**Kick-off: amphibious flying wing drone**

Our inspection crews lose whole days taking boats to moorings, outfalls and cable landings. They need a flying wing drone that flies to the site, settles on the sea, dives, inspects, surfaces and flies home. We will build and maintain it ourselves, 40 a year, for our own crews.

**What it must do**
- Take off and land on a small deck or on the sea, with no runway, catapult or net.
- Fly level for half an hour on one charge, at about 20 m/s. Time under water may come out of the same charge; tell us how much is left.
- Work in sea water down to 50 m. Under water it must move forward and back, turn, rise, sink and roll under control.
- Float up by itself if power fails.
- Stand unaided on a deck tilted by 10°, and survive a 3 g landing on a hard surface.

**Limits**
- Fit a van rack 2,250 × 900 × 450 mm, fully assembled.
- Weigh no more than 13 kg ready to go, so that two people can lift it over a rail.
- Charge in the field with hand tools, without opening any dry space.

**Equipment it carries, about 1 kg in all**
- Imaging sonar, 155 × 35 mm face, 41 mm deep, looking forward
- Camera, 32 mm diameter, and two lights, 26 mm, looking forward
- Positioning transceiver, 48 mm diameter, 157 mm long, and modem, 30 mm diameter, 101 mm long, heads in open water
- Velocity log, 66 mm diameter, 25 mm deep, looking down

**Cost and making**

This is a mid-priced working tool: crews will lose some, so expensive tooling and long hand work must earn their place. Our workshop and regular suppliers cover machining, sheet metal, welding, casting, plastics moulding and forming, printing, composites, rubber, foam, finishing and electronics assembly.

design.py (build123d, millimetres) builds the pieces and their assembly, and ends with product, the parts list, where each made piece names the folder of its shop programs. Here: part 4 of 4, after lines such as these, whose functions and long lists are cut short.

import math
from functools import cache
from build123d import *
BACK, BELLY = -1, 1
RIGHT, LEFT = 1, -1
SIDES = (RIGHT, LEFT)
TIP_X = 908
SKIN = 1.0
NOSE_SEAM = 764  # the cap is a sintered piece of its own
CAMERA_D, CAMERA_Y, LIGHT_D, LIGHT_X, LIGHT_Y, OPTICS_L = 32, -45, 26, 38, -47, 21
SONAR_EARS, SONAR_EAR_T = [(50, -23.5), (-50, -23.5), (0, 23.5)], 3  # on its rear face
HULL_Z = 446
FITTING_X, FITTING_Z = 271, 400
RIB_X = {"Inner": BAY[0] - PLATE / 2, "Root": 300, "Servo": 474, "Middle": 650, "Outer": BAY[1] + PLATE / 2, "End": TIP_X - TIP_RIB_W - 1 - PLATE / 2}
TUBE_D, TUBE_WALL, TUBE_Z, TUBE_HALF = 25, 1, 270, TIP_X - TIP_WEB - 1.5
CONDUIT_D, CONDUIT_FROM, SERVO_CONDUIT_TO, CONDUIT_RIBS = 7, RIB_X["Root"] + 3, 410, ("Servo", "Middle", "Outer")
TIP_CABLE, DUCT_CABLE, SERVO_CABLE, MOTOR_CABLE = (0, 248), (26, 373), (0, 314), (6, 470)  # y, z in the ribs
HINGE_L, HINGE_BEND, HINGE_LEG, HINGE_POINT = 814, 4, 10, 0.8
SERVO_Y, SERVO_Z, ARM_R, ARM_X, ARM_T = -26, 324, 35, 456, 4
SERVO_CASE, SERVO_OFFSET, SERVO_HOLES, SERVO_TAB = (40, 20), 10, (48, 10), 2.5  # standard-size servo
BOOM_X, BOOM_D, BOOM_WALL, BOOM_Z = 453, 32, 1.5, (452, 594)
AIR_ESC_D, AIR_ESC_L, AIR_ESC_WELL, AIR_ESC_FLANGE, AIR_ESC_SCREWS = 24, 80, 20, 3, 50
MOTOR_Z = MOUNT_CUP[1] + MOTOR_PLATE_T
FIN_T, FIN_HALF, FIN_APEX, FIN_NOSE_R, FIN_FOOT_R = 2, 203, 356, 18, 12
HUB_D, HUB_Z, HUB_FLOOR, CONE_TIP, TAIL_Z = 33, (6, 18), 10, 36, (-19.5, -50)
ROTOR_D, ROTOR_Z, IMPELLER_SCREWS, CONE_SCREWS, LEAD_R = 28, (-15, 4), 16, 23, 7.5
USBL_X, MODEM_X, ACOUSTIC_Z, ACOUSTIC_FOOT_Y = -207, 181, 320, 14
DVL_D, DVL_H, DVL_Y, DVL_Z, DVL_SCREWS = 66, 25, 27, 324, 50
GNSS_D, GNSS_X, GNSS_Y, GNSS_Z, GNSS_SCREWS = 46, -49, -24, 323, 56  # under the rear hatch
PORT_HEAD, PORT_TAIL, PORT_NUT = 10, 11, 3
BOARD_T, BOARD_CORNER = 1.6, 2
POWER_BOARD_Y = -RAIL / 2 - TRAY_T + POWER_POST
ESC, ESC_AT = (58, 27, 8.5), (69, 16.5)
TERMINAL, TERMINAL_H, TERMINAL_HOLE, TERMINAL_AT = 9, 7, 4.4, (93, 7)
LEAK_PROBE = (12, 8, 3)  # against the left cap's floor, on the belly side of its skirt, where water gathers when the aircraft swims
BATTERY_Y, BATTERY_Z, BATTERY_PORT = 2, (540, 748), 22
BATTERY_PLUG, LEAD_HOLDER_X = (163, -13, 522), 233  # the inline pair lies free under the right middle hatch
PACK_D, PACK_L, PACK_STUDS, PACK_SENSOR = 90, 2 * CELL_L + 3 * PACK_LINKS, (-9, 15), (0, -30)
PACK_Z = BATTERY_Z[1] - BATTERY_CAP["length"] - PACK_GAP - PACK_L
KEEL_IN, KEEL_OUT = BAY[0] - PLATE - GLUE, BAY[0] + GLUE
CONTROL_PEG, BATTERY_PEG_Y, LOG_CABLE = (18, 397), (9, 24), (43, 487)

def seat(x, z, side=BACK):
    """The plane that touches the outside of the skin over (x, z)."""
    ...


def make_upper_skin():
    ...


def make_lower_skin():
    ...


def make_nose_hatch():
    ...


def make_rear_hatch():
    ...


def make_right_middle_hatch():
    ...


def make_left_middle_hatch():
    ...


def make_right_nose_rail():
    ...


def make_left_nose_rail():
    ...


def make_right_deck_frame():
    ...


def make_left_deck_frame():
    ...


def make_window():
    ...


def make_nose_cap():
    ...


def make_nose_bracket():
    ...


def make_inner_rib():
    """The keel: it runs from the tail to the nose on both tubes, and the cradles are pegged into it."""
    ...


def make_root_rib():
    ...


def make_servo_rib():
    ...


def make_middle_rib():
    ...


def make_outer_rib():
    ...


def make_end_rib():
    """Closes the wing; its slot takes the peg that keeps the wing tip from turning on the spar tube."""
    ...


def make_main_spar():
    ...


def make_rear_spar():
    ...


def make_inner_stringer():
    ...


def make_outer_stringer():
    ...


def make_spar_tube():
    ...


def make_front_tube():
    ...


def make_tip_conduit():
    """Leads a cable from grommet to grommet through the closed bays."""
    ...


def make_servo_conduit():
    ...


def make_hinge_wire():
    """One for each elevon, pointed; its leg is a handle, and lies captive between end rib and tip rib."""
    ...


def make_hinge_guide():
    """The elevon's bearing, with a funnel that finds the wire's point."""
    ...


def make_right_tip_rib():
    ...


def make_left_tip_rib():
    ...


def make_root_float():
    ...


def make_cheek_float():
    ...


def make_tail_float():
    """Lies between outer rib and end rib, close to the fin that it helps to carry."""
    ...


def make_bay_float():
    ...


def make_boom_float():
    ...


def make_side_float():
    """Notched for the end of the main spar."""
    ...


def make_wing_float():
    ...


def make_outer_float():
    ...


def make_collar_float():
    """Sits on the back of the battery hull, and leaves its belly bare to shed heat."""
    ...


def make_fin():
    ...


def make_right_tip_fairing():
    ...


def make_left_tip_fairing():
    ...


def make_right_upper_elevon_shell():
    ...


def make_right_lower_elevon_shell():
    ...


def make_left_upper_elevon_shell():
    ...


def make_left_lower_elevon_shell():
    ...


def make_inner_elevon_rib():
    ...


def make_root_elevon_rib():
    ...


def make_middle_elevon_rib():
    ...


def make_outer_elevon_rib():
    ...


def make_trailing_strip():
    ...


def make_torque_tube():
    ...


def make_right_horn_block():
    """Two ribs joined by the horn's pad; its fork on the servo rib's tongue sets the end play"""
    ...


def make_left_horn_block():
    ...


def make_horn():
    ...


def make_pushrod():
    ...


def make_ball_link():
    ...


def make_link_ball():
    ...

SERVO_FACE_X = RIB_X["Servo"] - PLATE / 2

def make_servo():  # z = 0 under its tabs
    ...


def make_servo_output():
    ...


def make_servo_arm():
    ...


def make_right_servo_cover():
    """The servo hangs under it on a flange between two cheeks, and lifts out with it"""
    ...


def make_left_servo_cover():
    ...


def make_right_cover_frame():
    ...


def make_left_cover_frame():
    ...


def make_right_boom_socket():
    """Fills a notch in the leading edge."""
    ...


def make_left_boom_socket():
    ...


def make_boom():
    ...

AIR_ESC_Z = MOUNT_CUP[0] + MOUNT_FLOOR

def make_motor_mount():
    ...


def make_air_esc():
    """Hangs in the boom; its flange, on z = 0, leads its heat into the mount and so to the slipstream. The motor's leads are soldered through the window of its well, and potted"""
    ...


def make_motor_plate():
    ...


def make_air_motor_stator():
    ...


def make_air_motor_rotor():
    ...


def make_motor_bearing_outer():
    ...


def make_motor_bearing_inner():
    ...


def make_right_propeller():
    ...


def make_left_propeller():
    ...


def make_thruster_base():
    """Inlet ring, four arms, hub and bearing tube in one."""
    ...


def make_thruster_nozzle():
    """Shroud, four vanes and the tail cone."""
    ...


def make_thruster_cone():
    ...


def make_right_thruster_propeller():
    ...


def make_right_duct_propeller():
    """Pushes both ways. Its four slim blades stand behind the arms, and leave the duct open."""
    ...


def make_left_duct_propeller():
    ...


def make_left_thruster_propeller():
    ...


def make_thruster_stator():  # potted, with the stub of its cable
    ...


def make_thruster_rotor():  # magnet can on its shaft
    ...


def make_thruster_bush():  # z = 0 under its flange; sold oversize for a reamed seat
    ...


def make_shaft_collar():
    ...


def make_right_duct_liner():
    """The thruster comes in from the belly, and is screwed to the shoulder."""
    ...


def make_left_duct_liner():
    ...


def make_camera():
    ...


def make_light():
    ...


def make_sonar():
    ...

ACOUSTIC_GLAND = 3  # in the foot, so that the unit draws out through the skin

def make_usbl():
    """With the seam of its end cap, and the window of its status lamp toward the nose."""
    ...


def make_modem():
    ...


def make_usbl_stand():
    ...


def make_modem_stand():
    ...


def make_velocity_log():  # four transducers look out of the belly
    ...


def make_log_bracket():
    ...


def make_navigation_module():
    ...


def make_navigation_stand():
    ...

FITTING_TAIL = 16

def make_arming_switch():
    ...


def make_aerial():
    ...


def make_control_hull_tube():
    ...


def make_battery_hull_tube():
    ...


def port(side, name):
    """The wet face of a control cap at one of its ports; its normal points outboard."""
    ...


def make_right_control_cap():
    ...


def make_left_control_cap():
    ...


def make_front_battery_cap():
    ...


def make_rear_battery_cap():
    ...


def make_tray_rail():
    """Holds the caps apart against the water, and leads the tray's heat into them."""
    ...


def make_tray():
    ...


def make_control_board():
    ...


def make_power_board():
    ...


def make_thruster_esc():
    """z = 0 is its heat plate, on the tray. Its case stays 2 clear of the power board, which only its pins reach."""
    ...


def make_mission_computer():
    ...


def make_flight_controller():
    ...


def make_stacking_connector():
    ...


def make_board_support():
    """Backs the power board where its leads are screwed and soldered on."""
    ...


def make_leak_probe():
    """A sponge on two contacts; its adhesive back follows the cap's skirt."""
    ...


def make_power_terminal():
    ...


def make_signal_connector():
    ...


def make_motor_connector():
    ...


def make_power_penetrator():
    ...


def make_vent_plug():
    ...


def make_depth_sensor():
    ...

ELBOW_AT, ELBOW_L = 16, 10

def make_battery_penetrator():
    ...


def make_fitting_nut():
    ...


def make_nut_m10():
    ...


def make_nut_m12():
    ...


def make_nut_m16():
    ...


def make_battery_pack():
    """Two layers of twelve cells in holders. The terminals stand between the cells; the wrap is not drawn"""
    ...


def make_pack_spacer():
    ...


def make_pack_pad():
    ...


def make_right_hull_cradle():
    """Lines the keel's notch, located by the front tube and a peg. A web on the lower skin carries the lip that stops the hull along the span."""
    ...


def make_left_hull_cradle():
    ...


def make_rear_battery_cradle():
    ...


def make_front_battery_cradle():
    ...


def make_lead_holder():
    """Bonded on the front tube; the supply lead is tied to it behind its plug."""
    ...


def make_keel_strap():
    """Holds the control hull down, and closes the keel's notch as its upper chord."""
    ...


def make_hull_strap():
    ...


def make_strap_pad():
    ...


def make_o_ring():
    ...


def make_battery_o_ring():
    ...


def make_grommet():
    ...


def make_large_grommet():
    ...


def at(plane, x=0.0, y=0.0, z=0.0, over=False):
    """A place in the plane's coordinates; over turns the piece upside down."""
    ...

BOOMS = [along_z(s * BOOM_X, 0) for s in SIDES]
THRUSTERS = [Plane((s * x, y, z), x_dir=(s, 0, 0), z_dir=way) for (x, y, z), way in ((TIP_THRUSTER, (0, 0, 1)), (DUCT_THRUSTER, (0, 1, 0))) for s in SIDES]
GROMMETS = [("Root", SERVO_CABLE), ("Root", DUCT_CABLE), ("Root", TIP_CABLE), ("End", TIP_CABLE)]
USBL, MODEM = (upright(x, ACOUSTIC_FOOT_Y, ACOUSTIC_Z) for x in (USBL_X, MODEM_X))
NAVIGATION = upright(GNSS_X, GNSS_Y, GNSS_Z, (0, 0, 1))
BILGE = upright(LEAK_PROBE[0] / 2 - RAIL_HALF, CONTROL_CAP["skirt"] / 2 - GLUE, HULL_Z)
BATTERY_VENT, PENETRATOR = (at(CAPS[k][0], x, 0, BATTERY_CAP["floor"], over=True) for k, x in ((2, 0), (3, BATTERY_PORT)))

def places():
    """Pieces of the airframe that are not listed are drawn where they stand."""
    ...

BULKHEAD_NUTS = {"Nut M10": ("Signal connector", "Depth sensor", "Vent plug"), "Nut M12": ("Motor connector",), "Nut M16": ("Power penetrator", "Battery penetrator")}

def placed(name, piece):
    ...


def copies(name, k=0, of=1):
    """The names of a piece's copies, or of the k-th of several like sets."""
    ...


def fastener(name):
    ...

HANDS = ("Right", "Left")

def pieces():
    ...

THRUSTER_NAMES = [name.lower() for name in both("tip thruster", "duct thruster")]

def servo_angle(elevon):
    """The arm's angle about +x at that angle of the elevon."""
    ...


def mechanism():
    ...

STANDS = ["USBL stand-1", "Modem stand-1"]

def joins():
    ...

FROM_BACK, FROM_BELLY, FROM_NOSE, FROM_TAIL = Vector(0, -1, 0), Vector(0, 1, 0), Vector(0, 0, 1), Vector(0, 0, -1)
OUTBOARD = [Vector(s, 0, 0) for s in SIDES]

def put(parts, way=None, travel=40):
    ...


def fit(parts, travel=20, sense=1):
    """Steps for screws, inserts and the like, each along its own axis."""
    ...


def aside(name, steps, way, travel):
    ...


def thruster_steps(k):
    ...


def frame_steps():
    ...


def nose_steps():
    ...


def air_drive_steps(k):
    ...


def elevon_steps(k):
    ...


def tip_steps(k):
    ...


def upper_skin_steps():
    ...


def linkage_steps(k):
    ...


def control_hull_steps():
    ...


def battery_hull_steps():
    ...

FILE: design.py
def order():
    return [
        put("Lower skin-1"),
        *aside("frame", frame_steps(), FROM_BACK, 120),
        *(step for k, hand in enumerate(HANDS) for step in aside(f"socket {k + 1}", [put(f"{hand} boom socket-1"), *fit(copies("Socket insert", k, 2))], FROM_BACK, 130)),
        *fit(copies("Socket screw")),
        *(step for k, hand in enumerate(HANDS) for step in aside(f"duct {k + 1}", [put(f"{hand} duct liner-1"), put(f"Servo conduit-{k + 1}", OUTBOARD[k], 80)], FROM_BACK, 130)),
        put(STANDS + ["Log bracket-1", "Navigation stand-1"], FROM_BACK, 130),
        *fit(copies("Cradle insert") + copies("Stand insert") + copies("Navigation insert")),
        *aside("nose", nose_steps(), FROM_BACK, 130),
        put(["USBL-1", "Modem-1", "Navigation module-1"], FROM_BACK, 80), put("Velocity log-1", FROM_BELLY, 60),
        *fit(copies("Stand screw") + copies("Navigation screw") + copies("Log screw")),
        *air_drive_steps(0), *air_drive_steps(1),
        *thruster_steps(2), *thruster_steps(3),
        *elevon_steps(0), *elevon_steps(1), *(put(f"Hinge wire-{k + 1}", out, HINGE_L + 20) for k, out in enumerate(OUTBOARD)),
        *tip_steps(0), *tip_steps(1),
        *aside("upper skin", upper_skin_steps(), FROM_BACK, 220),
        *linkage_steps(0), *linkage_steps(1),
        *aside("control hull", control_hull_steps(), FROM_BACK, 140),
        {"group": "battery hull", "steps": battery_hull_steps()}, {"put": ["@battery hull"], "path": [FROM_BACK * 14, FROM_NOSE * 4, FROM_BACK * 130]},
        *(step for n, strap in enumerate(copies("Keel strap") + copies("Hull strap"), 1) for step in aside(f"strap {n}", [put(strap), put(f"Strap pad-{n}", FROM_BELLY, 60)], FROM_BACK, 80)),
        *fit(copies("Strap screw"), 90),
        put(["Nose hatch-1", "Right middle hatch-1", "Rear hatch-1"], FROM_BACK), put("Left middle hatch-1", FROM_BACK), *fit(copies("Hatch screw")),
        put(["Right propeller-1", "Left propeller-1"], FROM_NOSE), *fit(copies("Hub screw")),
    ]


# ---------------------------------------------------------------- wiring
# Rails
#   44 V, 50 A in hover and up to 112 A for the seconds of full thrust: the 12S pack, behind its 80 A fuse and protection board, by the battery leads to the power board.
#   44 V drives: the solid-state switch on the power board. It conducts only with the arming switch at "armed" and the flight controller holding KILL low; at "off" and "on" the switch grounds its input.
#   44 V logic, 3 A: the main switch on the power board, open with the arming switch at "off". The pack is then unplugged, and charged through its own lead.
#   12 V 3 A (sonar, acoustic units, velocity log, lamps; a 1 A fuse each), 7.4 V 5 A (servos), 5 V 2 A (computers; camera and navigation behind 0.75 A fuses) and 3.3 V: converters on the control board.
# Drivers and cables
#   Air motors, 25 A from the pack in hover and up to 56 A at full thrust: an air ESC in each motor mount, fed by three cores a pole of its motor cable. Sensorless, braked into the pack.
#   Thrusters, 3 A, limited to 5 A: a dual thruster ESC a side behind a 7 A fuse, by the tip and duct cables. Sensorless.
#   Servos: the pulse-width chip, by the servo cables. Lamps: dimmed by the same chip, through the camera.
#   Sonar (Ethernet), camera (USB), USBL, modem and velocity log (serial): the mission computer.
#   Navigation module (CAN), depth sensor and battery monitor (I2C), pack thermistor, leak probe: the flight controller.

SOCKETS = {  # on the control board: reference, side, port in the cap, y on the board, JST series, nets
    "Velocity log": ("J1", LEFT, "spare", 24, "GH", ["+12V_DVL", "DVL_TX", "DVL_RX", "GND"]),
    "Camera": ("J2", LEFT, "nose", 12, "GH", ["+5V_CAMERA", "USB_D+", "USB_D-", "GND", "LAMP", "+12V_LAMP"]),
    "Navigation module": ("J3", LEFT, "centre", 0, "GH", ["+5V_NAV", "CAN_H", "CAN_L", "GND"]),
    "Left servo": ("J4", LEFT, "servo", -12, "XH", ["SERVO_L", "+7V4", "GND"]),
    "USBL": ("J5", LEFT, "acoustic", -24, "GH", ["+12V_USBL", "USBL_TX", "USBL_RX", "GND"]),
    "Depth sensor": ("J6", RIGHT, "spare", 24, "GH", ["+3V3", "SCL", "SDA", "GND"]),
    "Sonar": ("J7", RIGHT, "nose", 12, "GH", ["+12V_SONAR", "ETH_RX-", "ETH_RX+", "ETH_TX-", "ETH_TX+", "GND"]),
    "Right servo": ("J8", RIGHT, "servo", -12, "XH", ["SERVO_R", "+7V4", "GND"]),
    "Modem": ("J9", RIGHT, "acoustic", -24, "GH", ["+12V_MODEM", "MODEM_TX", "MODEM_RX", "GND"]),
}
PHASES, ARMING = ["U", "V", "W"], ["ARM_FEED", "RUN", "ARM", "GND"]
POLES = ["VBAT", "VBAT", "GND", "GND", "PACK_T", "GND"]
HOVER_AMPS, PHASE_AMPS, THRUSTER_AMPS = 25, 35, 3
CABLE_D, MOTOR_CABLE_D, BATTERY_CABLE_D = 4.2, 7.8, 10


def colours(nets):
    signals = iter(("white", "green", "blue", "yellow"))
    return ["black" if net == "GND" else "red" if net.startswith(("+", "VBAT", "VDRIVE")) else next(signals) for net in nets]


def end(part, by, plane, distance=0.0, **more):
    return {"on": part, "by": by, "at": plane.offset(distance).origin, "out": plane.z_dir, "row": plane.x_dir, **more}


def lead(part, point, out, row=(0, 1, 0)):
    return {"on": part, "by": "lead", "at": point, "out": out, "row": row}


def bulkhead(side, name):
    kinds = sum(BULKHEAD_NUTS.values(), ())
    return next(f"{kind}-{n + 1}" for kind in kinds for n, p in enumerate(places()[kind]) if (p.position - port(side, name).origin).length < 1)


def tail(side, name, by="lead"):
    return end(bulkhead(side, name), by, -port(side, name), PORT_TAIL)


def plug(side, name, by, **more):
    """Field-wired, with a gland that seals on the cable's round jacket: it comes off again, so that the cable draws out through its grommets."""
    return end(bulkhead(side, name), by, port(side, name), PORT_HEAD, after="Strap screw-1", fitted_in_place=True, keyed="own keyway and colour ring", **more)


def route(way):
    """way: cut lengths, points and holds in turn."""
    holds = {f"hold {n}": step for n, step in enumerate(way) if isinstance(step, dict)}
    run = ["a", *(f"hold {n}" if isinstance(step, dict) else step for n, step in enumerate(way)), "b"]
    return {"holds": holds, "runs": [run]}


def harness(name, after, first, way, last, nets, size, amps=0.5, d=None):
    """With d it is a jacketed cable, else loose wires."""
    cores = [[net, str(n + 1), str(n + 1), colour, amps if colour in ("red", "black") or net in PHASES else 0.02] for n, (net, colour) in enumerate(zip(nets, colours(nets)))]
    content = {"cables": [{"kind": size, "d": d, "from": "a", "to": "b", **({"cores": cores} if cores else {})}]} if d else {"wires": [[net, f"a.{a}", f"b.{b}", f"{size} {colour}", load] for net, a, b, colour, load in cores]}
    return {"name": name, "after": after, "ends": {"a": first, "b": last}, **route(way), **content}


def on_skin(x, z, d, along):
    return {"by": "glue", "on": "Lower skin-1", "at": seat(x, z, BELLY).offset(-SKIN - d / 2).origin, "along": along}


def on_tube(x, d, y, z):
    """A tie round the spar tube; y, z: the side of it on which the cable lies."""
    return {"tie": "Spar tube-1", "at": Vector(x, 0, TUBE_Z) + Vector(0, y, z) * (TUBE_D + d) / 2, "along": (1, 0, 0)}


def battery_tails(name, after, source, rings, sensor, lengths):
    """The battery lead's cores inside a hull: two to each 10 mm2 tube lug, and the thermistor's pair."""
    ends = dict(zip(("plus", "minus", "sensor"), (*rings, sensor)))
    wires = [[net, f"a.{n}", to, *((f"AWG26 PTFE {colour}", 0.01) if "sensor" in to else (f"4 mm2 PTFE {colour}", HOVER_AMPS))] for n, (net, colour, to) in enumerate(zip(POLES, colours(POLES), ("plus.1", "plus.1", "minus.1", "minus.1", "sensor.1", "sensor.2")), 1)]
    return {"name": name, "after": after, "ends": {"a": source, **ends}, "runs": [["a", length, to] for length, to in zip(lengths, ends)], "wires": wires}


def motor_tail(side, hand, after):
    ends = {"a": {"board": "Power board-1", "ref": "J6" if side == RIGHT else "J7", "out": (0, 1, 0)}, "b": tail(side, "motor")}
    wires = [["VDRIVE", "a.1", "b.1", "4 mm2 PTFE red", HOVER_AMPS], ["GND", "a.2", "b.2", "4 mm2 PTFE black", HOVER_AMPS], [f"AIR_{hand[0]}", "a.3", "b.3", "AWG24 PTFE white", 0.01]]
    return {"name": f"{hand} motor tail", "after": after, "ends": ends, "runs": [["a", 80, "b"]], "wires": wires}


def battery_lead(name, after, gland, way, side, **more):
    """Potted into a hull; the two leads meet in an inline pair, whose live half has the sockets."""
    half = {"by": "M23 6", "at": BATTERY_PLUG, "out": (side, 0, 0), "row": (0, 0, 1), "after": "Strap screw-1", **more}
    cores = [[net, str(n), str(n), *((colour, HOVER_AMPS) if n <= 4 else (f"{colour} 0.14 mm2", 0.01))] for n, (net, colour) in enumerate(zip(POLES, colours(POLES)), 1)]
    return {"name": name, "after": after, "ends": {"a": gland, "b": half}, **route(way), "cables": [{"kind": "6x4 cable, PTFE cores in a PUR jacket", "d": BATTERY_CABLE_D, "from": "a", "to": "b", "cores": cores}]}


def dry_harnesses():
    closed, esc_end = "Terminal screw-1", ESC_AT[0] + ESC[0] / 2
    found = [harness(f"{name} tail", closed, {"board": "Control board-1", "ref": ref}, [48], tail(side, at_port), nets, "AWG26 silicone" if series == "GH" else "AWG24 silicone", 0.7 if series == "GH" else 2) for name, (ref, side, at_port, _, series, nets) in SOCKETS.items()]
    found.append(harness("Arming tail", closed, {"board": "Power board-1", "ref": "J3"}, [54], tail(RIGHT, "service"), ARMING, "AWG26 silicone"))
    probe = lead("Leak probe-1", BILGE.from_local_coords((LEAK_PROBE[0] / 2, 0, LEAK_PROBE[2] / 2)), (1, 0, 0), (0, 0, 1))
    found.append(harness("Leak probe lead", closed, {"board": "Control board-1", "ref": "J11"}, [122, (-92, -28, 432), (-108, -20, 440), (-112, 10, 444), (-118, 33, HULL_Z)], probe, ["LEAK", "GND"], "AWG28 silicone", 0.01))
    for n, (s, hand) in enumerate(zip(SIDES, HANDS), 1):
        found.append(motor_tail(s, hand, closed))
        for name, dz, length in (("duct", 7 - ESC_AT[1], 55), ("tip", -7 - ESC_AT[1], 46)):
            found.append(harness(f"{hand} {name} tail", closed, lead(f"Thruster ESC-{n}", (s * esc_end, 0, HULL_Z + dz), (s, 0, 0), (0, 0, 1)), [length], tail(s, name, "solder"), PHASES, "AWG22 silicone", THRUSTER_AMPS))
    terminals = [{"on": f"Power terminal-{n}", "by": "ring M4", "mm2": 10, "at": (TERMINAL_AT[0], POWER_BOARD_Y + BOARD_T + TERMINAL_H, HULL_Z + s * TERMINAL_AT[1]), "out": (1, 0, 0), "row": (0, 1, 0)} for n, s in enumerate(SIDES, 1)]
    studs = [{"on": "Battery pack-1", "by": "ring M4", "mm2": 10, "at": (PACK_STUDS[0], BATTERY_Y + s * PACK_STUDS[1], PACK_Z), "out": (1, 0, 0), "row": (0, 0, -1)} for s in SIDES]
    thermistor = {"on": "Battery pack-1", "by": "JST GH 2", "at": (PACK_SENSOR[0], BATTERY_Y + PACK_SENSOR[1], PACK_Z - 3), "out": (1, 0, 0), "row": (0, 1, 0)}
    return [*found, battery_tails("Battery tail", closed, tail(RIGHT, "centre") | {"row": (0, 0, -1)}, terminals, {"board": "Power board-1", "ref": "J5"}, (46, 46, 50)),
            battery_tails("Pack tail", "@rear cap", end("Battery penetrator-1", "lead", -Plane(PENETRATOR), PORT_TAIL) | {"row": (0, -1, 0)}, studs, thermistor, (35, 35, 45))]


def wing_harnesses(k):
    n, s, hand = k + 1, SIDES[k], HANDS[k]

    def p(x, y, z):
        return (s * x, y, z)

    def through(rib_name, hole):  # a grommet steadies the cable, but lets it be drawn through
        part = f"Large grommet-{n}" if hole == MOTOR_CABLE else copies("Grommet", k, 2)[GROMMETS.index((rib_name, hole))]
        return {"by": part, "at": p(RIB_X[rib_name], *hole), "along": (1, 0, 0)}

    def thruster(name, index, after, way):
        stub = end(f"Thruster stator-{index + 1}", "lead", Plane(at(THRUSTERS[index], -LEAD_R, 0, HUB_FLOOR)))
        return harness(f"{hand} {name} cable", after, plug(s, name, "push-pull 3"), way, stub, PHASES, "3x0.25 PUR cable", THRUSTER_AMPS, CABLE_D)

    span = [through("Root", TIP_CABLE), 594, *(p(RIB_X[name], *TIP_CABLE) for name in CONDUIT_RIBS), through("End", TIP_CABLE), 72, p(TIP_X + 15, *TIP_CABLE)]
    servo = lead(f"Servo-{n}", p(SERVO_FACE_X + 23, SERVO_Y + SERVO_OFFSET + SERVO_CASE[0] / 2, SERVO_Z), (0, 1, 0), (0, 0, 1))
    servo_way = [190, p(232, -25, 426), p(250, -20, 378), p(268, -5, 328), through("Root", SERVO_CABLE), 222, p(SERVO_CONDUIT_TO, *SERVO_CABLE), p(450, 19, SERVO_Z), p(RIB_X["Servo"], 19, SERVO_Z)]
    motor_way = [86, through("Root", MOTOR_CABLE), 240, p(385, 5, 438), p(425, 3, 432), p(BOOM_X, 0, BOOM_Z[0] + 10)]
    supply, well = ["VDRIVE"] * 3 + ["GND"] * 3 + [f"AIR_{hand[0]}"], end(f"Air ESC-{n}", "solder", BOOMS[k], AIR_ESC_Z - AIR_ESC_WELL)
    return [
        harness(f"{hand} motor cable", f"@air drive {n}", plug(s, "motor", "M17 7"), motor_way, lead(f"Air ESC-{n}", p(BOOM_X, 0, AIR_ESC_Z - AIR_ESC_L), (0, 0, -1)), supply, "7x1 cable, PTFE cores in a PUR jacket", round(HOVER_AMPS / 3, 1), MOTOR_CABLE_D),
        harness(f"{hand} motor leads", f"Air ESC-{n}", well, [30], lead(f"Air motor stator-{n}", p(BOOM_X, 0, MOTOR_Z), (0, 0, -1), (1, 0, 0)), PHASES, "AWG12 silicone", PHASE_AMPS),
        thruster("tip", k, f"@wing tip {n}", [245, p(236, 12, 400), p(250, 24, 325), p(256, 20, TUBE_Z), p(275, 7, 251), *span]),
        thruster("duct", k + 2, f"@{THRUSTER_NAMES[k + 2]}", [135, p(232, 26, 424), p(265, 26, 382), through("Root", DUCT_CABLE), 65, p(335, *DUCT_CABLE)]),
        harness(f"{hand} servo cable", f"@servo {n}", plug(s, "servo", "push-pull 3"), servo_way, servo, SOCKETS[f"{hand} servo"][-1], "3x0.25 PUR cable", 2, CABLE_D),
        harness(f"{hand} lamp lead", "Nose screw-1", lead("Camera-1", p(12, CAMERA_Y - 1, NOSE_SEAM), (0, 0, -1)), [22], lead(f"Light-{n}", p(26.5, CAMERA_Y - 1, NOSE_SEAM), (0, 0, -1)), ["+12V", "GND"], "AWG26 silicone", 0.4),
    ]


def centre_harnesses():
    def sensor(name, after, way, last):
        _, side, at_port, _, _, nets = SOCKETS[name]
        return harness(f"{name} cable", after, plug(side, at_port, f"push-pull {len(nets)}"), way, last, nets, f"{len(nets)}x0.14 screened twisted-pair PUR cable", 0.7, CABLE_D)

    def on_keel(side, z):
        return {"by": "tape", "on": copies("Inner rib")[side == LEFT], "at": (side * (KEEL_IN - CABLE_D / 2), -8, z), "along": (0, 0, 1)}

    def to_nose(s):
        return [350, (s * 230, -27, 486), (s * 228, -36, 520), (s * 190, -30, 543), (s * 110, -18, 541), (s * 82, -12, 548), on_keel(s, 639), 61, on_keel(s, 699)]

    def acoustic(name, plane):
        return end(f"{name}-1", "lead", -plane, ACOUSTIC_GLAND)

    tie = {"tie": "Lead holder-1", "at": (LEAD_HOLDER_X, *BATTERY_PLUG[1:]), "along": (1, 0, 0)}
    elbow = lead("Battery penetrator-1", (PENETRATOR * Pos(ELBOW_L, 0, ELBOW_AT)).position, (1, 0, 0))
    aerial, switch = (-seat(s * FITTING_X, FITTING_Z) for s in (LEFT, RIGHT))
    data, radio = (lead("Navigation module-1", NAVIGATION.from_local_coords((u, math.sqrt(GNSS_D**2 / 4 - u**2), 4)), (-1, 0, 0)) for u in (6, -6))
    return [
        sensor("Sonar", "@nose", [*to_nose(RIGHT), 72], lead("Sonar-1", (62, 0, NOSE_SEAM - SONAR_EAR_T), (0, 0, -1))),
        sensor("Camera", "@nose", [*to_nose(LEFT), 135, (-72, -16, 748), (-35, -24, 755)], lead("Camera-1", (-3.6, CAMERA_Y + 2.7, NOSE_SEAM - 7), (-0.8, 0.6, 0), (0, 0, 1))),
        sensor("Modem", "Stand screw-1", [172, (228, 4, 402), (196, 34, 372), (MODEM_X, 39, 340)], acoustic("Modem", MODEM)),
        sensor("USBL", "Stand screw-1", [168, (-232, 4, 404), (-216, 32, 378), (USBL_X, 40, 346)], acoustic("USBL", USBL)),
        sensor("Velocity log", "Log screw-1", [320, (-228, -4, 484), (-232, 28, 486), (-190, *LOG_CABLE), (-RIB_X["Inner"], *LOG_CABLE), (-45, 50, 482), on_skin(-20, HULL_Z, CABLE_D, (0, 0, 1)), 132, (-10, 44, 398)], lead("Velocity log-1", (0, DVL_Y - 10, DVL_Z + 5), (0, 0, 1))),
        sensor("Navigation module", "Navigation screw-1", [260, (-234, -1, 412), (-195, -16, 377), (-140, -24, 338), (-RIB_X["Inner"], GNSS_Y - 4, GNSS_Z + 6)], data),
        harness("Aerial cable", "Navigation screw-1", end("Aerial-1", "SMA", aerial, FITTING_TAIL), [136, (-282, 8, 404), on_skin(-284, 335, 1.8, (0, 0, 1)), 134, (-282, 8, 292), (-262, -16, 278), on_tube(-230, 1.8, -1, 0), 71, on_tube(-160, 1.8, -1, 0), 115, (-RIB_X["Inner"], GNSS_Y - 4, GNSS_Z - 6)], radio, [], "coax RG178", d=1.8),  # the plug is sealed in adhesive heat-shrink
        harness("Arming cable", "@upper skin", plug(RIGHT, "service", "push-pull 4"), [165, (255, 26, 450), (274, 10, 410)], end("Arming switch-1", "lead", switch, FITTING_TAIL), ARMING, "4x0.14 PUR cable", 0.02, CABLE_D),
        battery_lead("Battery lead", "@battery hull", elbow, [72], LEFT, mates="Supply lead.b"),
        battery_lead("Supply lead", "@control hull", end("Power penetrator-1", "lead", port(RIGHT, "centre"), PORT_HEAD), [198, (228, 0, HULL_Z), (270, -7, 483), tie, LEAD_HOLDER_X - BATTERY_PLUG[0] - 64], RIGHT, mates="Battery lead.b"),
    ]


def harnesses():
    return dry_harnesses() + wing_harnesses(0) + wing_harnesses(1) + centre_harnesses()


if __name__ == "__main__":
    assembly = Compound(children=[
        Location((0, 0, 0)) * make_upper_skin(),  # Upper skin-1
        Location((0, 0, 0)) * make_lower_skin(),  # Lower skin-1
        Location((0, 0, 0)) * make_nose_cap(),  # Nose cap-1
        Location((0, 0, 0)) * make_window(),  # Window-1
        Location((0, 0, 0)) * make_nose_hatch(),  # Nose hatch-1
        Location((0, 0, 0)) * make_right_middle_hatch(),  # Right middle hatch-1
        Location((0, 0, 0)) * make_left_middle_hatch(),  # Left middle hatch-1
        Location((0, 0, 0)) * make_rear_hatch(),  # Rear hatch-1
        Location((0, 0, 0)) * make_right_nose_rail(),  # Right nose rail-1
        Location((0, 0, 0)) * make_left_nose_rail(),  # Left nose rail-1
        Location((0, 0, 0)) * make_right_deck_frame(),  # Right deck frame-1
        Location((0, 0, 0)) * make_left_deck_frame(),  # Left deck frame-1
        Location((0, 0, 0)) * make_right_tip_rib(),  # Right tip rib-1
        Location((0, 0, 0)) * make_left_tip_rib(),  # Left tip rib-1
        Location((0, 0, 0)) * make_right_tip_fairing(),  # Right tip fairing-1
        Location((0, 0, 0)) * make_left_tip_fairing(),  # Left tip fairing-1
        Location((0, 0, 0)) * make_right_upper_elevon_shell(),  # Right upper elevon shell-1
        Location((0, 0, 0)) * make_right_lower_elevon_shell(),  # Right lower elevon shell-1
        Location((0, 0, 0)) * make_left_upper_elevon_shell(),  # Left upper elevon shell-1
        Location((0, 0, 0)) * make_left_lower_elevon_shell(),  # Left lower elevon shell-1
        Location((0, 0, 0)) * make_right_horn_block(),  # Right horn block-1
        Location((0, 0, 0)) * make_left_horn_block(),  # Left horn block-1
        Location((0, 0, 0)) * make_right_servo_cover(),  # Right servo cover-1
        Location((0, 0, 0)) * make_left_servo_cover(),  # Left servo cover-1
        Location((0, 0, 0)) * make_right_cover_frame(),  # Right cover frame-1
        Location((0, 0, 0)) * make_left_cover_frame(),  # Left cover frame-1
        Location((0, 0, 0)) * make_right_boom_socket(),  # Right boom socket-1
        Location((0, 0, 0)) * make_left_boom_socket(),  # Left boom socket-1
        Location((0, 0, 0)) * make_right_duct_liner(),  # Right duct liner-1
        Location((0, 0, 0)) * make_left_duct_liner(),  # Left duct liner-1
        Location((0, 0, 0)) * make_usbl_stand(),  # USBL stand-1
        Location((0, 0, 0)) * make_modem_stand(),  # Modem stand-1
        Location((0, 0, 0)) * make_log_bracket(),  # Log bracket-1
        Location((0, 0, 0)) * make_navigation_stand(),  # Navigation stand-1
        Location((0, 0, 0)) * make_right_hull_cradle(),  # Right hull cradle-1
        Location((0, 0, 0)) * make_left_hull_cradle(),  # Left hull cradle-1
        Location((0, 0, 0)) * make_rear_battery_cradle(),  # Rear battery cradle-1
        Location((0, 0, 0)) * make_front_battery_cradle(),  # Front battery cradle-1
        Location((0, 0, 0)) * make_lead_holder(),  # Lead holder-1
        *placed("Hatch screw", fastener("Hatch screw")),  # Hatch screw
        *placed("Hatch insert", fastener("Hatch insert")),  # Hatch insert
        *placed("Nose bracket", make_nose_bracket()),  # Nose bracket
        *placed("Camera", make_camera()),  # Camera
        *placed("Light", make_light()),  # Light
        *placed("Nose screw", fastener("Nose screw")),  # Nose screw
        *placed("Nose insert", fastener("Nose insert")),  # Nose insert
        *placed("Sonar", make_sonar()),  # Sonar
        *placed("Sonar screw", fastener("Sonar screw")),  # Sonar screw
        *placed("Inner rib", make_inner_rib()),  # Inner rib
        *placed("Root rib", make_root_rib()),  # Root rib
        *placed("Servo rib", make_servo_rib()),  # Servo rib
        *placed("Middle rib", make_middle_rib()),  # Middle rib
        *placed("Outer rib", make_outer_rib()),  # Outer rib
        *placed("End rib", make_end_rib()),  # End rib
        *placed("Main spar", make_main_spar()),  # Main spar
        *placed("Rear spar", make_rear_spar()),  # Rear spar
        *placed("Inner stringer", make_inner_stringer()),  # Inner stringer
        *placed("Outer stringer", make_outer_stringer()),  # Outer stringer
        *placed("Trailing strip", make_trailing_strip()),  # Trailing strip
        *placed("Spar tube", make_spar_tube()),  # Spar tube
        *placed("Front tube", make_front_tube()),  # Front tube
        *placed("Tip conduit", make_tip_conduit()),  # Tip conduit
        *placed("Servo conduit", make_servo_conduit()),  # Servo conduit
        *placed("Hinge wire", make_hinge_wire()),  # Hinge wire
        *placed("Hinge guide", make_hinge_guide()),  # Hinge guide
        *placed("Grommet", make_grommet()),  # Grommet
        *placed("Large grommet", make_large_grommet()),  # Large grommet
        *placed("Root float", make_root_float()),  # Root float
        *placed("Cheek float", make_cheek_float()),  # Cheek float
        *placed("Bay float", make_bay_float()),  # Bay float
        *placed("Boom float", make_boom_float()),  # Boom float
        *placed("Side float", make_side_float()),  # Side float
        *placed("Tail float", make_tail_float()),  # Tail float
        *placed("Wing float", make_wing_float()),  # Wing float
        *placed("Outer float", make_outer_float()),  # Outer float
        *placed("Collar float", make_collar_float()),  # Collar float
        *placed("Fin", make_fin()),  # Fin
        *placed("Fairing screw", fastener("Fairing screw")),  # Fairing screw
        *placed("Fairing insert", fastener("Fairing insert")),  # Fairing insert
        *placed("Tip screw", fastener("Tip screw")),  # Tip screw
        *placed("Tip insert", fastener("Tip insert")),  # Tip insert
        *placed("Inner elevon rib", make_inner_elevon_rib()),  # Inner elevon rib
        *placed("Root elevon rib", make_root_elevon_rib()),  # Root elevon rib
        *placed("Middle elevon rib", make_middle_elevon_rib()),  # Middle elevon rib
        *placed("Outer elevon rib", make_outer_elevon_rib()),  # Outer elevon rib
        *placed("Torque tube", make_torque_tube()),  # Torque tube
        *placed("Servo", make_servo()),  # Servo
        *placed("Servo output", make_servo_output()),  # Servo output
        *placed("Servo screw", fastener("Servo screw")),  # Servo screw
        *placed("Servo insert", fastener("Servo insert")),  # Servo insert
        *placed("Servo arm", make_servo_arm()),  # Servo arm
        *placed("Arm screw", fastener("Arm screw")),  # Arm screw
        *placed("Link ball", make_link_ball()),  # Link ball
        *placed("Ball link", make_ball_link()),  # Ball link
        *placed("Rod nut", fastener("Rod nut")),  # Rod nut
        *placed("Pushrod", make_pushrod()),  # Pushrod
        *placed("Link screw", fastener("Link screw")),  # Link screw
        *placed("Horn", make_horn()),  # Horn
        *placed("Horn screw", fastener("Horn screw")),  # Horn screw
        *placed("Cover screw", fastener("Cover screw")),  # Cover screw
        *placed("Boom", make_boom()),  # Boom
        *placed("Motor mount", make_motor_mount()),  # Motor mount
        *placed("Socket screw", fastener("Socket screw")),  # Socket screw
        *placed("Socket insert", fastener("Socket insert")),  # Socket insert
        *placed("ESC screw", fastener("ESC screw")),  # ESC screw
        *placed("Boom screw", fastener("Boom screw")),  # Boom screw
        *placed("Motor plate", make_motor_plate()),  # Motor plate
        *placed("Plate screw", fastener("Plate screw")),  # Plate screw
        *placed("Motor screw", fastener("Motor screw")),  # Motor screw
        *placed("Air motor stator", make_air_motor_stator()),  # Air motor stator
        *placed("Air motor rotor", make_air_motor_rotor()),  # Air motor rotor
        *placed("Motor bearing outer", make_motor_bearing_outer()),  # Motor bearing outer
        *placed("Motor bearing inner", make_motor_bearing_inner()),  # Motor bearing inner
        *placed("Right propeller", make_right_propeller()),  # Right propeller
        *placed("Left propeller", make_left_propeller()),  # Left propeller
        *placed("Hub screw", fastener("Hub screw")),  # Hub screw
        *placed("Thruster base", make_thruster_base()),  # Thruster base
        *placed("Thruster nozzle", make_thruster_nozzle()),  # Thruster nozzle
        *placed("Thruster stator", make_thruster_stator()),  # Thruster stator
        *placed("Thruster rotor", make_thruster_rotor()),  # Thruster rotor
        *placed("Right thruster propeller", make_right_thruster_propeller()),  # Right thruster propeller
        *placed("Left thruster propeller", make_left_thruster_propeller()),  # Left thruster propeller
        *placed("Right duct propeller", make_right_duct_propeller()),  # Right duct propeller
        *placed("Left duct propeller", make_left_duct_propeller()),  # Left duct propeller
        *placed("Thruster cone", make_thruster_cone()),  # Thruster cone
        *placed("Thruster bush", make_thruster_bush()),  # Thruster bush
        *placed("Shaft collar", make_shaft_collar()),  # Shaft collar
        *placed("Collar screw", fastener("Collar screw")),  # Collar screw
        *placed("Rotor screw", fastener("Rotor screw")),  # Rotor screw
        *placed("Cone screw", fastener("Cone screw")),  # Cone screw
        *placed("Nozzle screw", fastener("Nozzle screw")),  # Nozzle screw
        *placed("Thruster screw", fastener("Thruster screw")),  # Thruster screw
        *placed("USBL", make_usbl()),  # USBL
        *placed("Modem", make_modem()),  # Modem
        *placed("Stand screw", fastener("Stand screw")),  # Stand screw
        *placed("Stand insert", fastener("Stand insert")),  # Stand insert
        *placed("Velocity log", make_velocity_log()),  # Velocity log
        *placed("Log screw", fastener("Log screw")),  # Log screw

        *placed("Navigation module", make_navigation_module()),  # Navigation module
        *placed("Navigation screw", fastener("Navigation screw")),  # Navigation screw
        *placed("Navigation insert", fastener("Navigation insert")),  # Navigation insert
        *placed("Arming switch", make_arming_switch()),  # Arming switch
        *placed("Aerial", make_aerial()),  # Aerial
        *placed("Fitting nut", make_fitting_nut()),  # Fitting nut
        *placed("Hull strap", make_hull_strap()),  # Hull strap
        *placed("Keel strap", make_keel_strap()),  # Keel strap
        *placed("Strap pad", make_strap_pad()),  # Strap pad
        *placed("Strap screw", fastener("Strap screw")),  # Strap screw
        *placed("Cradle insert", fastener("Cradle insert")),  # Cradle insert
        *placed("Control hull tube", make_control_hull_tube()),  # Control hull tube
        *placed("Battery hull tube", make_battery_hull_tube()),  # Battery hull tube
        *placed("Right control cap", make_right_control_cap()),  # Right control cap
        *placed("Left control cap", make_left_control_cap()),  # Left control cap
        *placed("Front battery cap", make_front_battery_cap()),  # Front battery cap
        *placed("Rear battery cap", make_rear_battery_cap()),  # Rear battery cap
        *placed("O-ring", make_o_ring()),  # O-ring
        *placed("Battery O-ring", make_battery_o_ring()),  # Battery O-ring
        *placed("Hull screw", fastener("Hull screw")),  # Hull screw
        *placed("Tray rail", make_tray_rail()),  # Tray rail
        *placed("Rail screw", fastener("Rail screw")),  # Rail screw
        *placed("Tray", make_tray()),  # Tray
        *placed("Tray screw", fastener("Tray screw")),  # Tray screw
        *placed("Short standoff", fastener("Short standoff")),  # Short standoff
        *placed("Long standoff", fastener("Long standoff")),  # Long standoff
        *placed("Board support", make_board_support()),  # Board support
        *placed("Control board", make_control_board()),  # Control board
        *placed("Power board", make_power_board()),  # Power board
        *placed("Board screw", fastener("Board screw")),  # Board screw
        *placed("Air ESC", make_air_esc()),  # Air ESC
        *placed("Thruster ESC", make_thruster_esc()),  # Thruster ESC
        *placed("Mission computer", make_mission_computer()),  # Mission computer
        *placed("Flight controller", make_flight_controller()),  # Flight controller
        *placed("Stacking connector", make_stacking_connector()),  # Stacking connector
        *placed("Power terminal", make_power_terminal()),  # Power terminal
        *placed("Terminal screw", fastener("Terminal screw")),  # Terminal screw
        *placed("Signal connector", make_signal_connector()),  # Signal connector
        *placed("Motor connector", make_motor_connector()),  # Motor connector
        *placed("Power penetrator", make_power_penetrator()),  # Power penetrator
        *placed("Depth sensor", make_depth_sensor()),  # Depth sensor
        *placed("Leak probe", make_leak_probe()),  # Leak probe
        *placed("Vent plug", make_vent_plug()),  # Vent plug
        *placed("Battery penetrator", make_battery_penetrator()),  # Battery penetrator
        *placed("Battery pack", make_battery_pack()),  # Battery pack
        *placed("Pack spacer", make_pack_spacer()),  # Pack spacer
        *placed("Pack pad", make_pack_pad()),  # Pack pad
        *placed("Nut M10", make_nut_m10()),  # Nut M10
        *placed("Nut M12", make_nut_m12()),  # Nut M12
        *placed("Nut M16", make_nut_m16()),  # Nut M16
    ])

    def running(turns, pitch=0, roll=0, surge=0, heave=0):
        move = {}
        for s, side in zip(SIDES, ("right", "left")):
            move |= {f"{side} propeller": s * 360 * turns, f"{side} servo": servo_angle(pitch + s * roll), f"{side} tip thruster": s * 360 * surge, f"{side} duct thruster": s * 360 * heave}
        return move

    product = {
        "name": "Amphibious flying wing drone (tail-sitter that flies and dives underwater)",
        "yearly": 40,
        "balances": True,
        "pieces": pieces(),
        **mechanism(),
        "joins": joins(),
        "order": order(),
        "harnesses": harnesses(),
        "show": [
            {"move": running(2), "seconds": 0.8, "steady": True},
            {"move": running(5, pitch=28), "seconds": 0.9, "steady": True},
            {"move": running(8, pitch=-28), "seconds": 0.9, "steady": True},
            {"move": running(11, roll=25), "seconds": 0.9, "steady": True},
            {"move": running(12, heave=3), "seconds": 1, "steady": True},
            {"move": running(12, pitch=15, surge=3, heave=6), "seconds": 1, "steady": True},
            {"move": running(12, surge=6, heave=4), "seconds": 1, "steady": True},
        ],
        # Watts and hours are those of level flight; hovering takes 2110 W. The loads: a landing at 3 g, flat and on a fin's corner, and full thrust.
        "spec": {"size": [2004, 389, 807], "grams": 12000, "volts": 44, "watts": 600, "run_hours": 0.5, "depth_m": 50, "use": "outdoor, wet, sea water",
                 "loads": [*({"on": "Fin-1", "newtons": 177, "way": (0, 0, 1), "at": (TIP_X + FIN_T / 2, y, 0)} for y in (0, FIN_HALF - 2 * FIN_FOOT_R)), {"on": "Motor plate-1", "newtons": 93, "way": (0, 0, 1), "at": (BOOM_X, 0, MOTOR_Z)}]},
    }
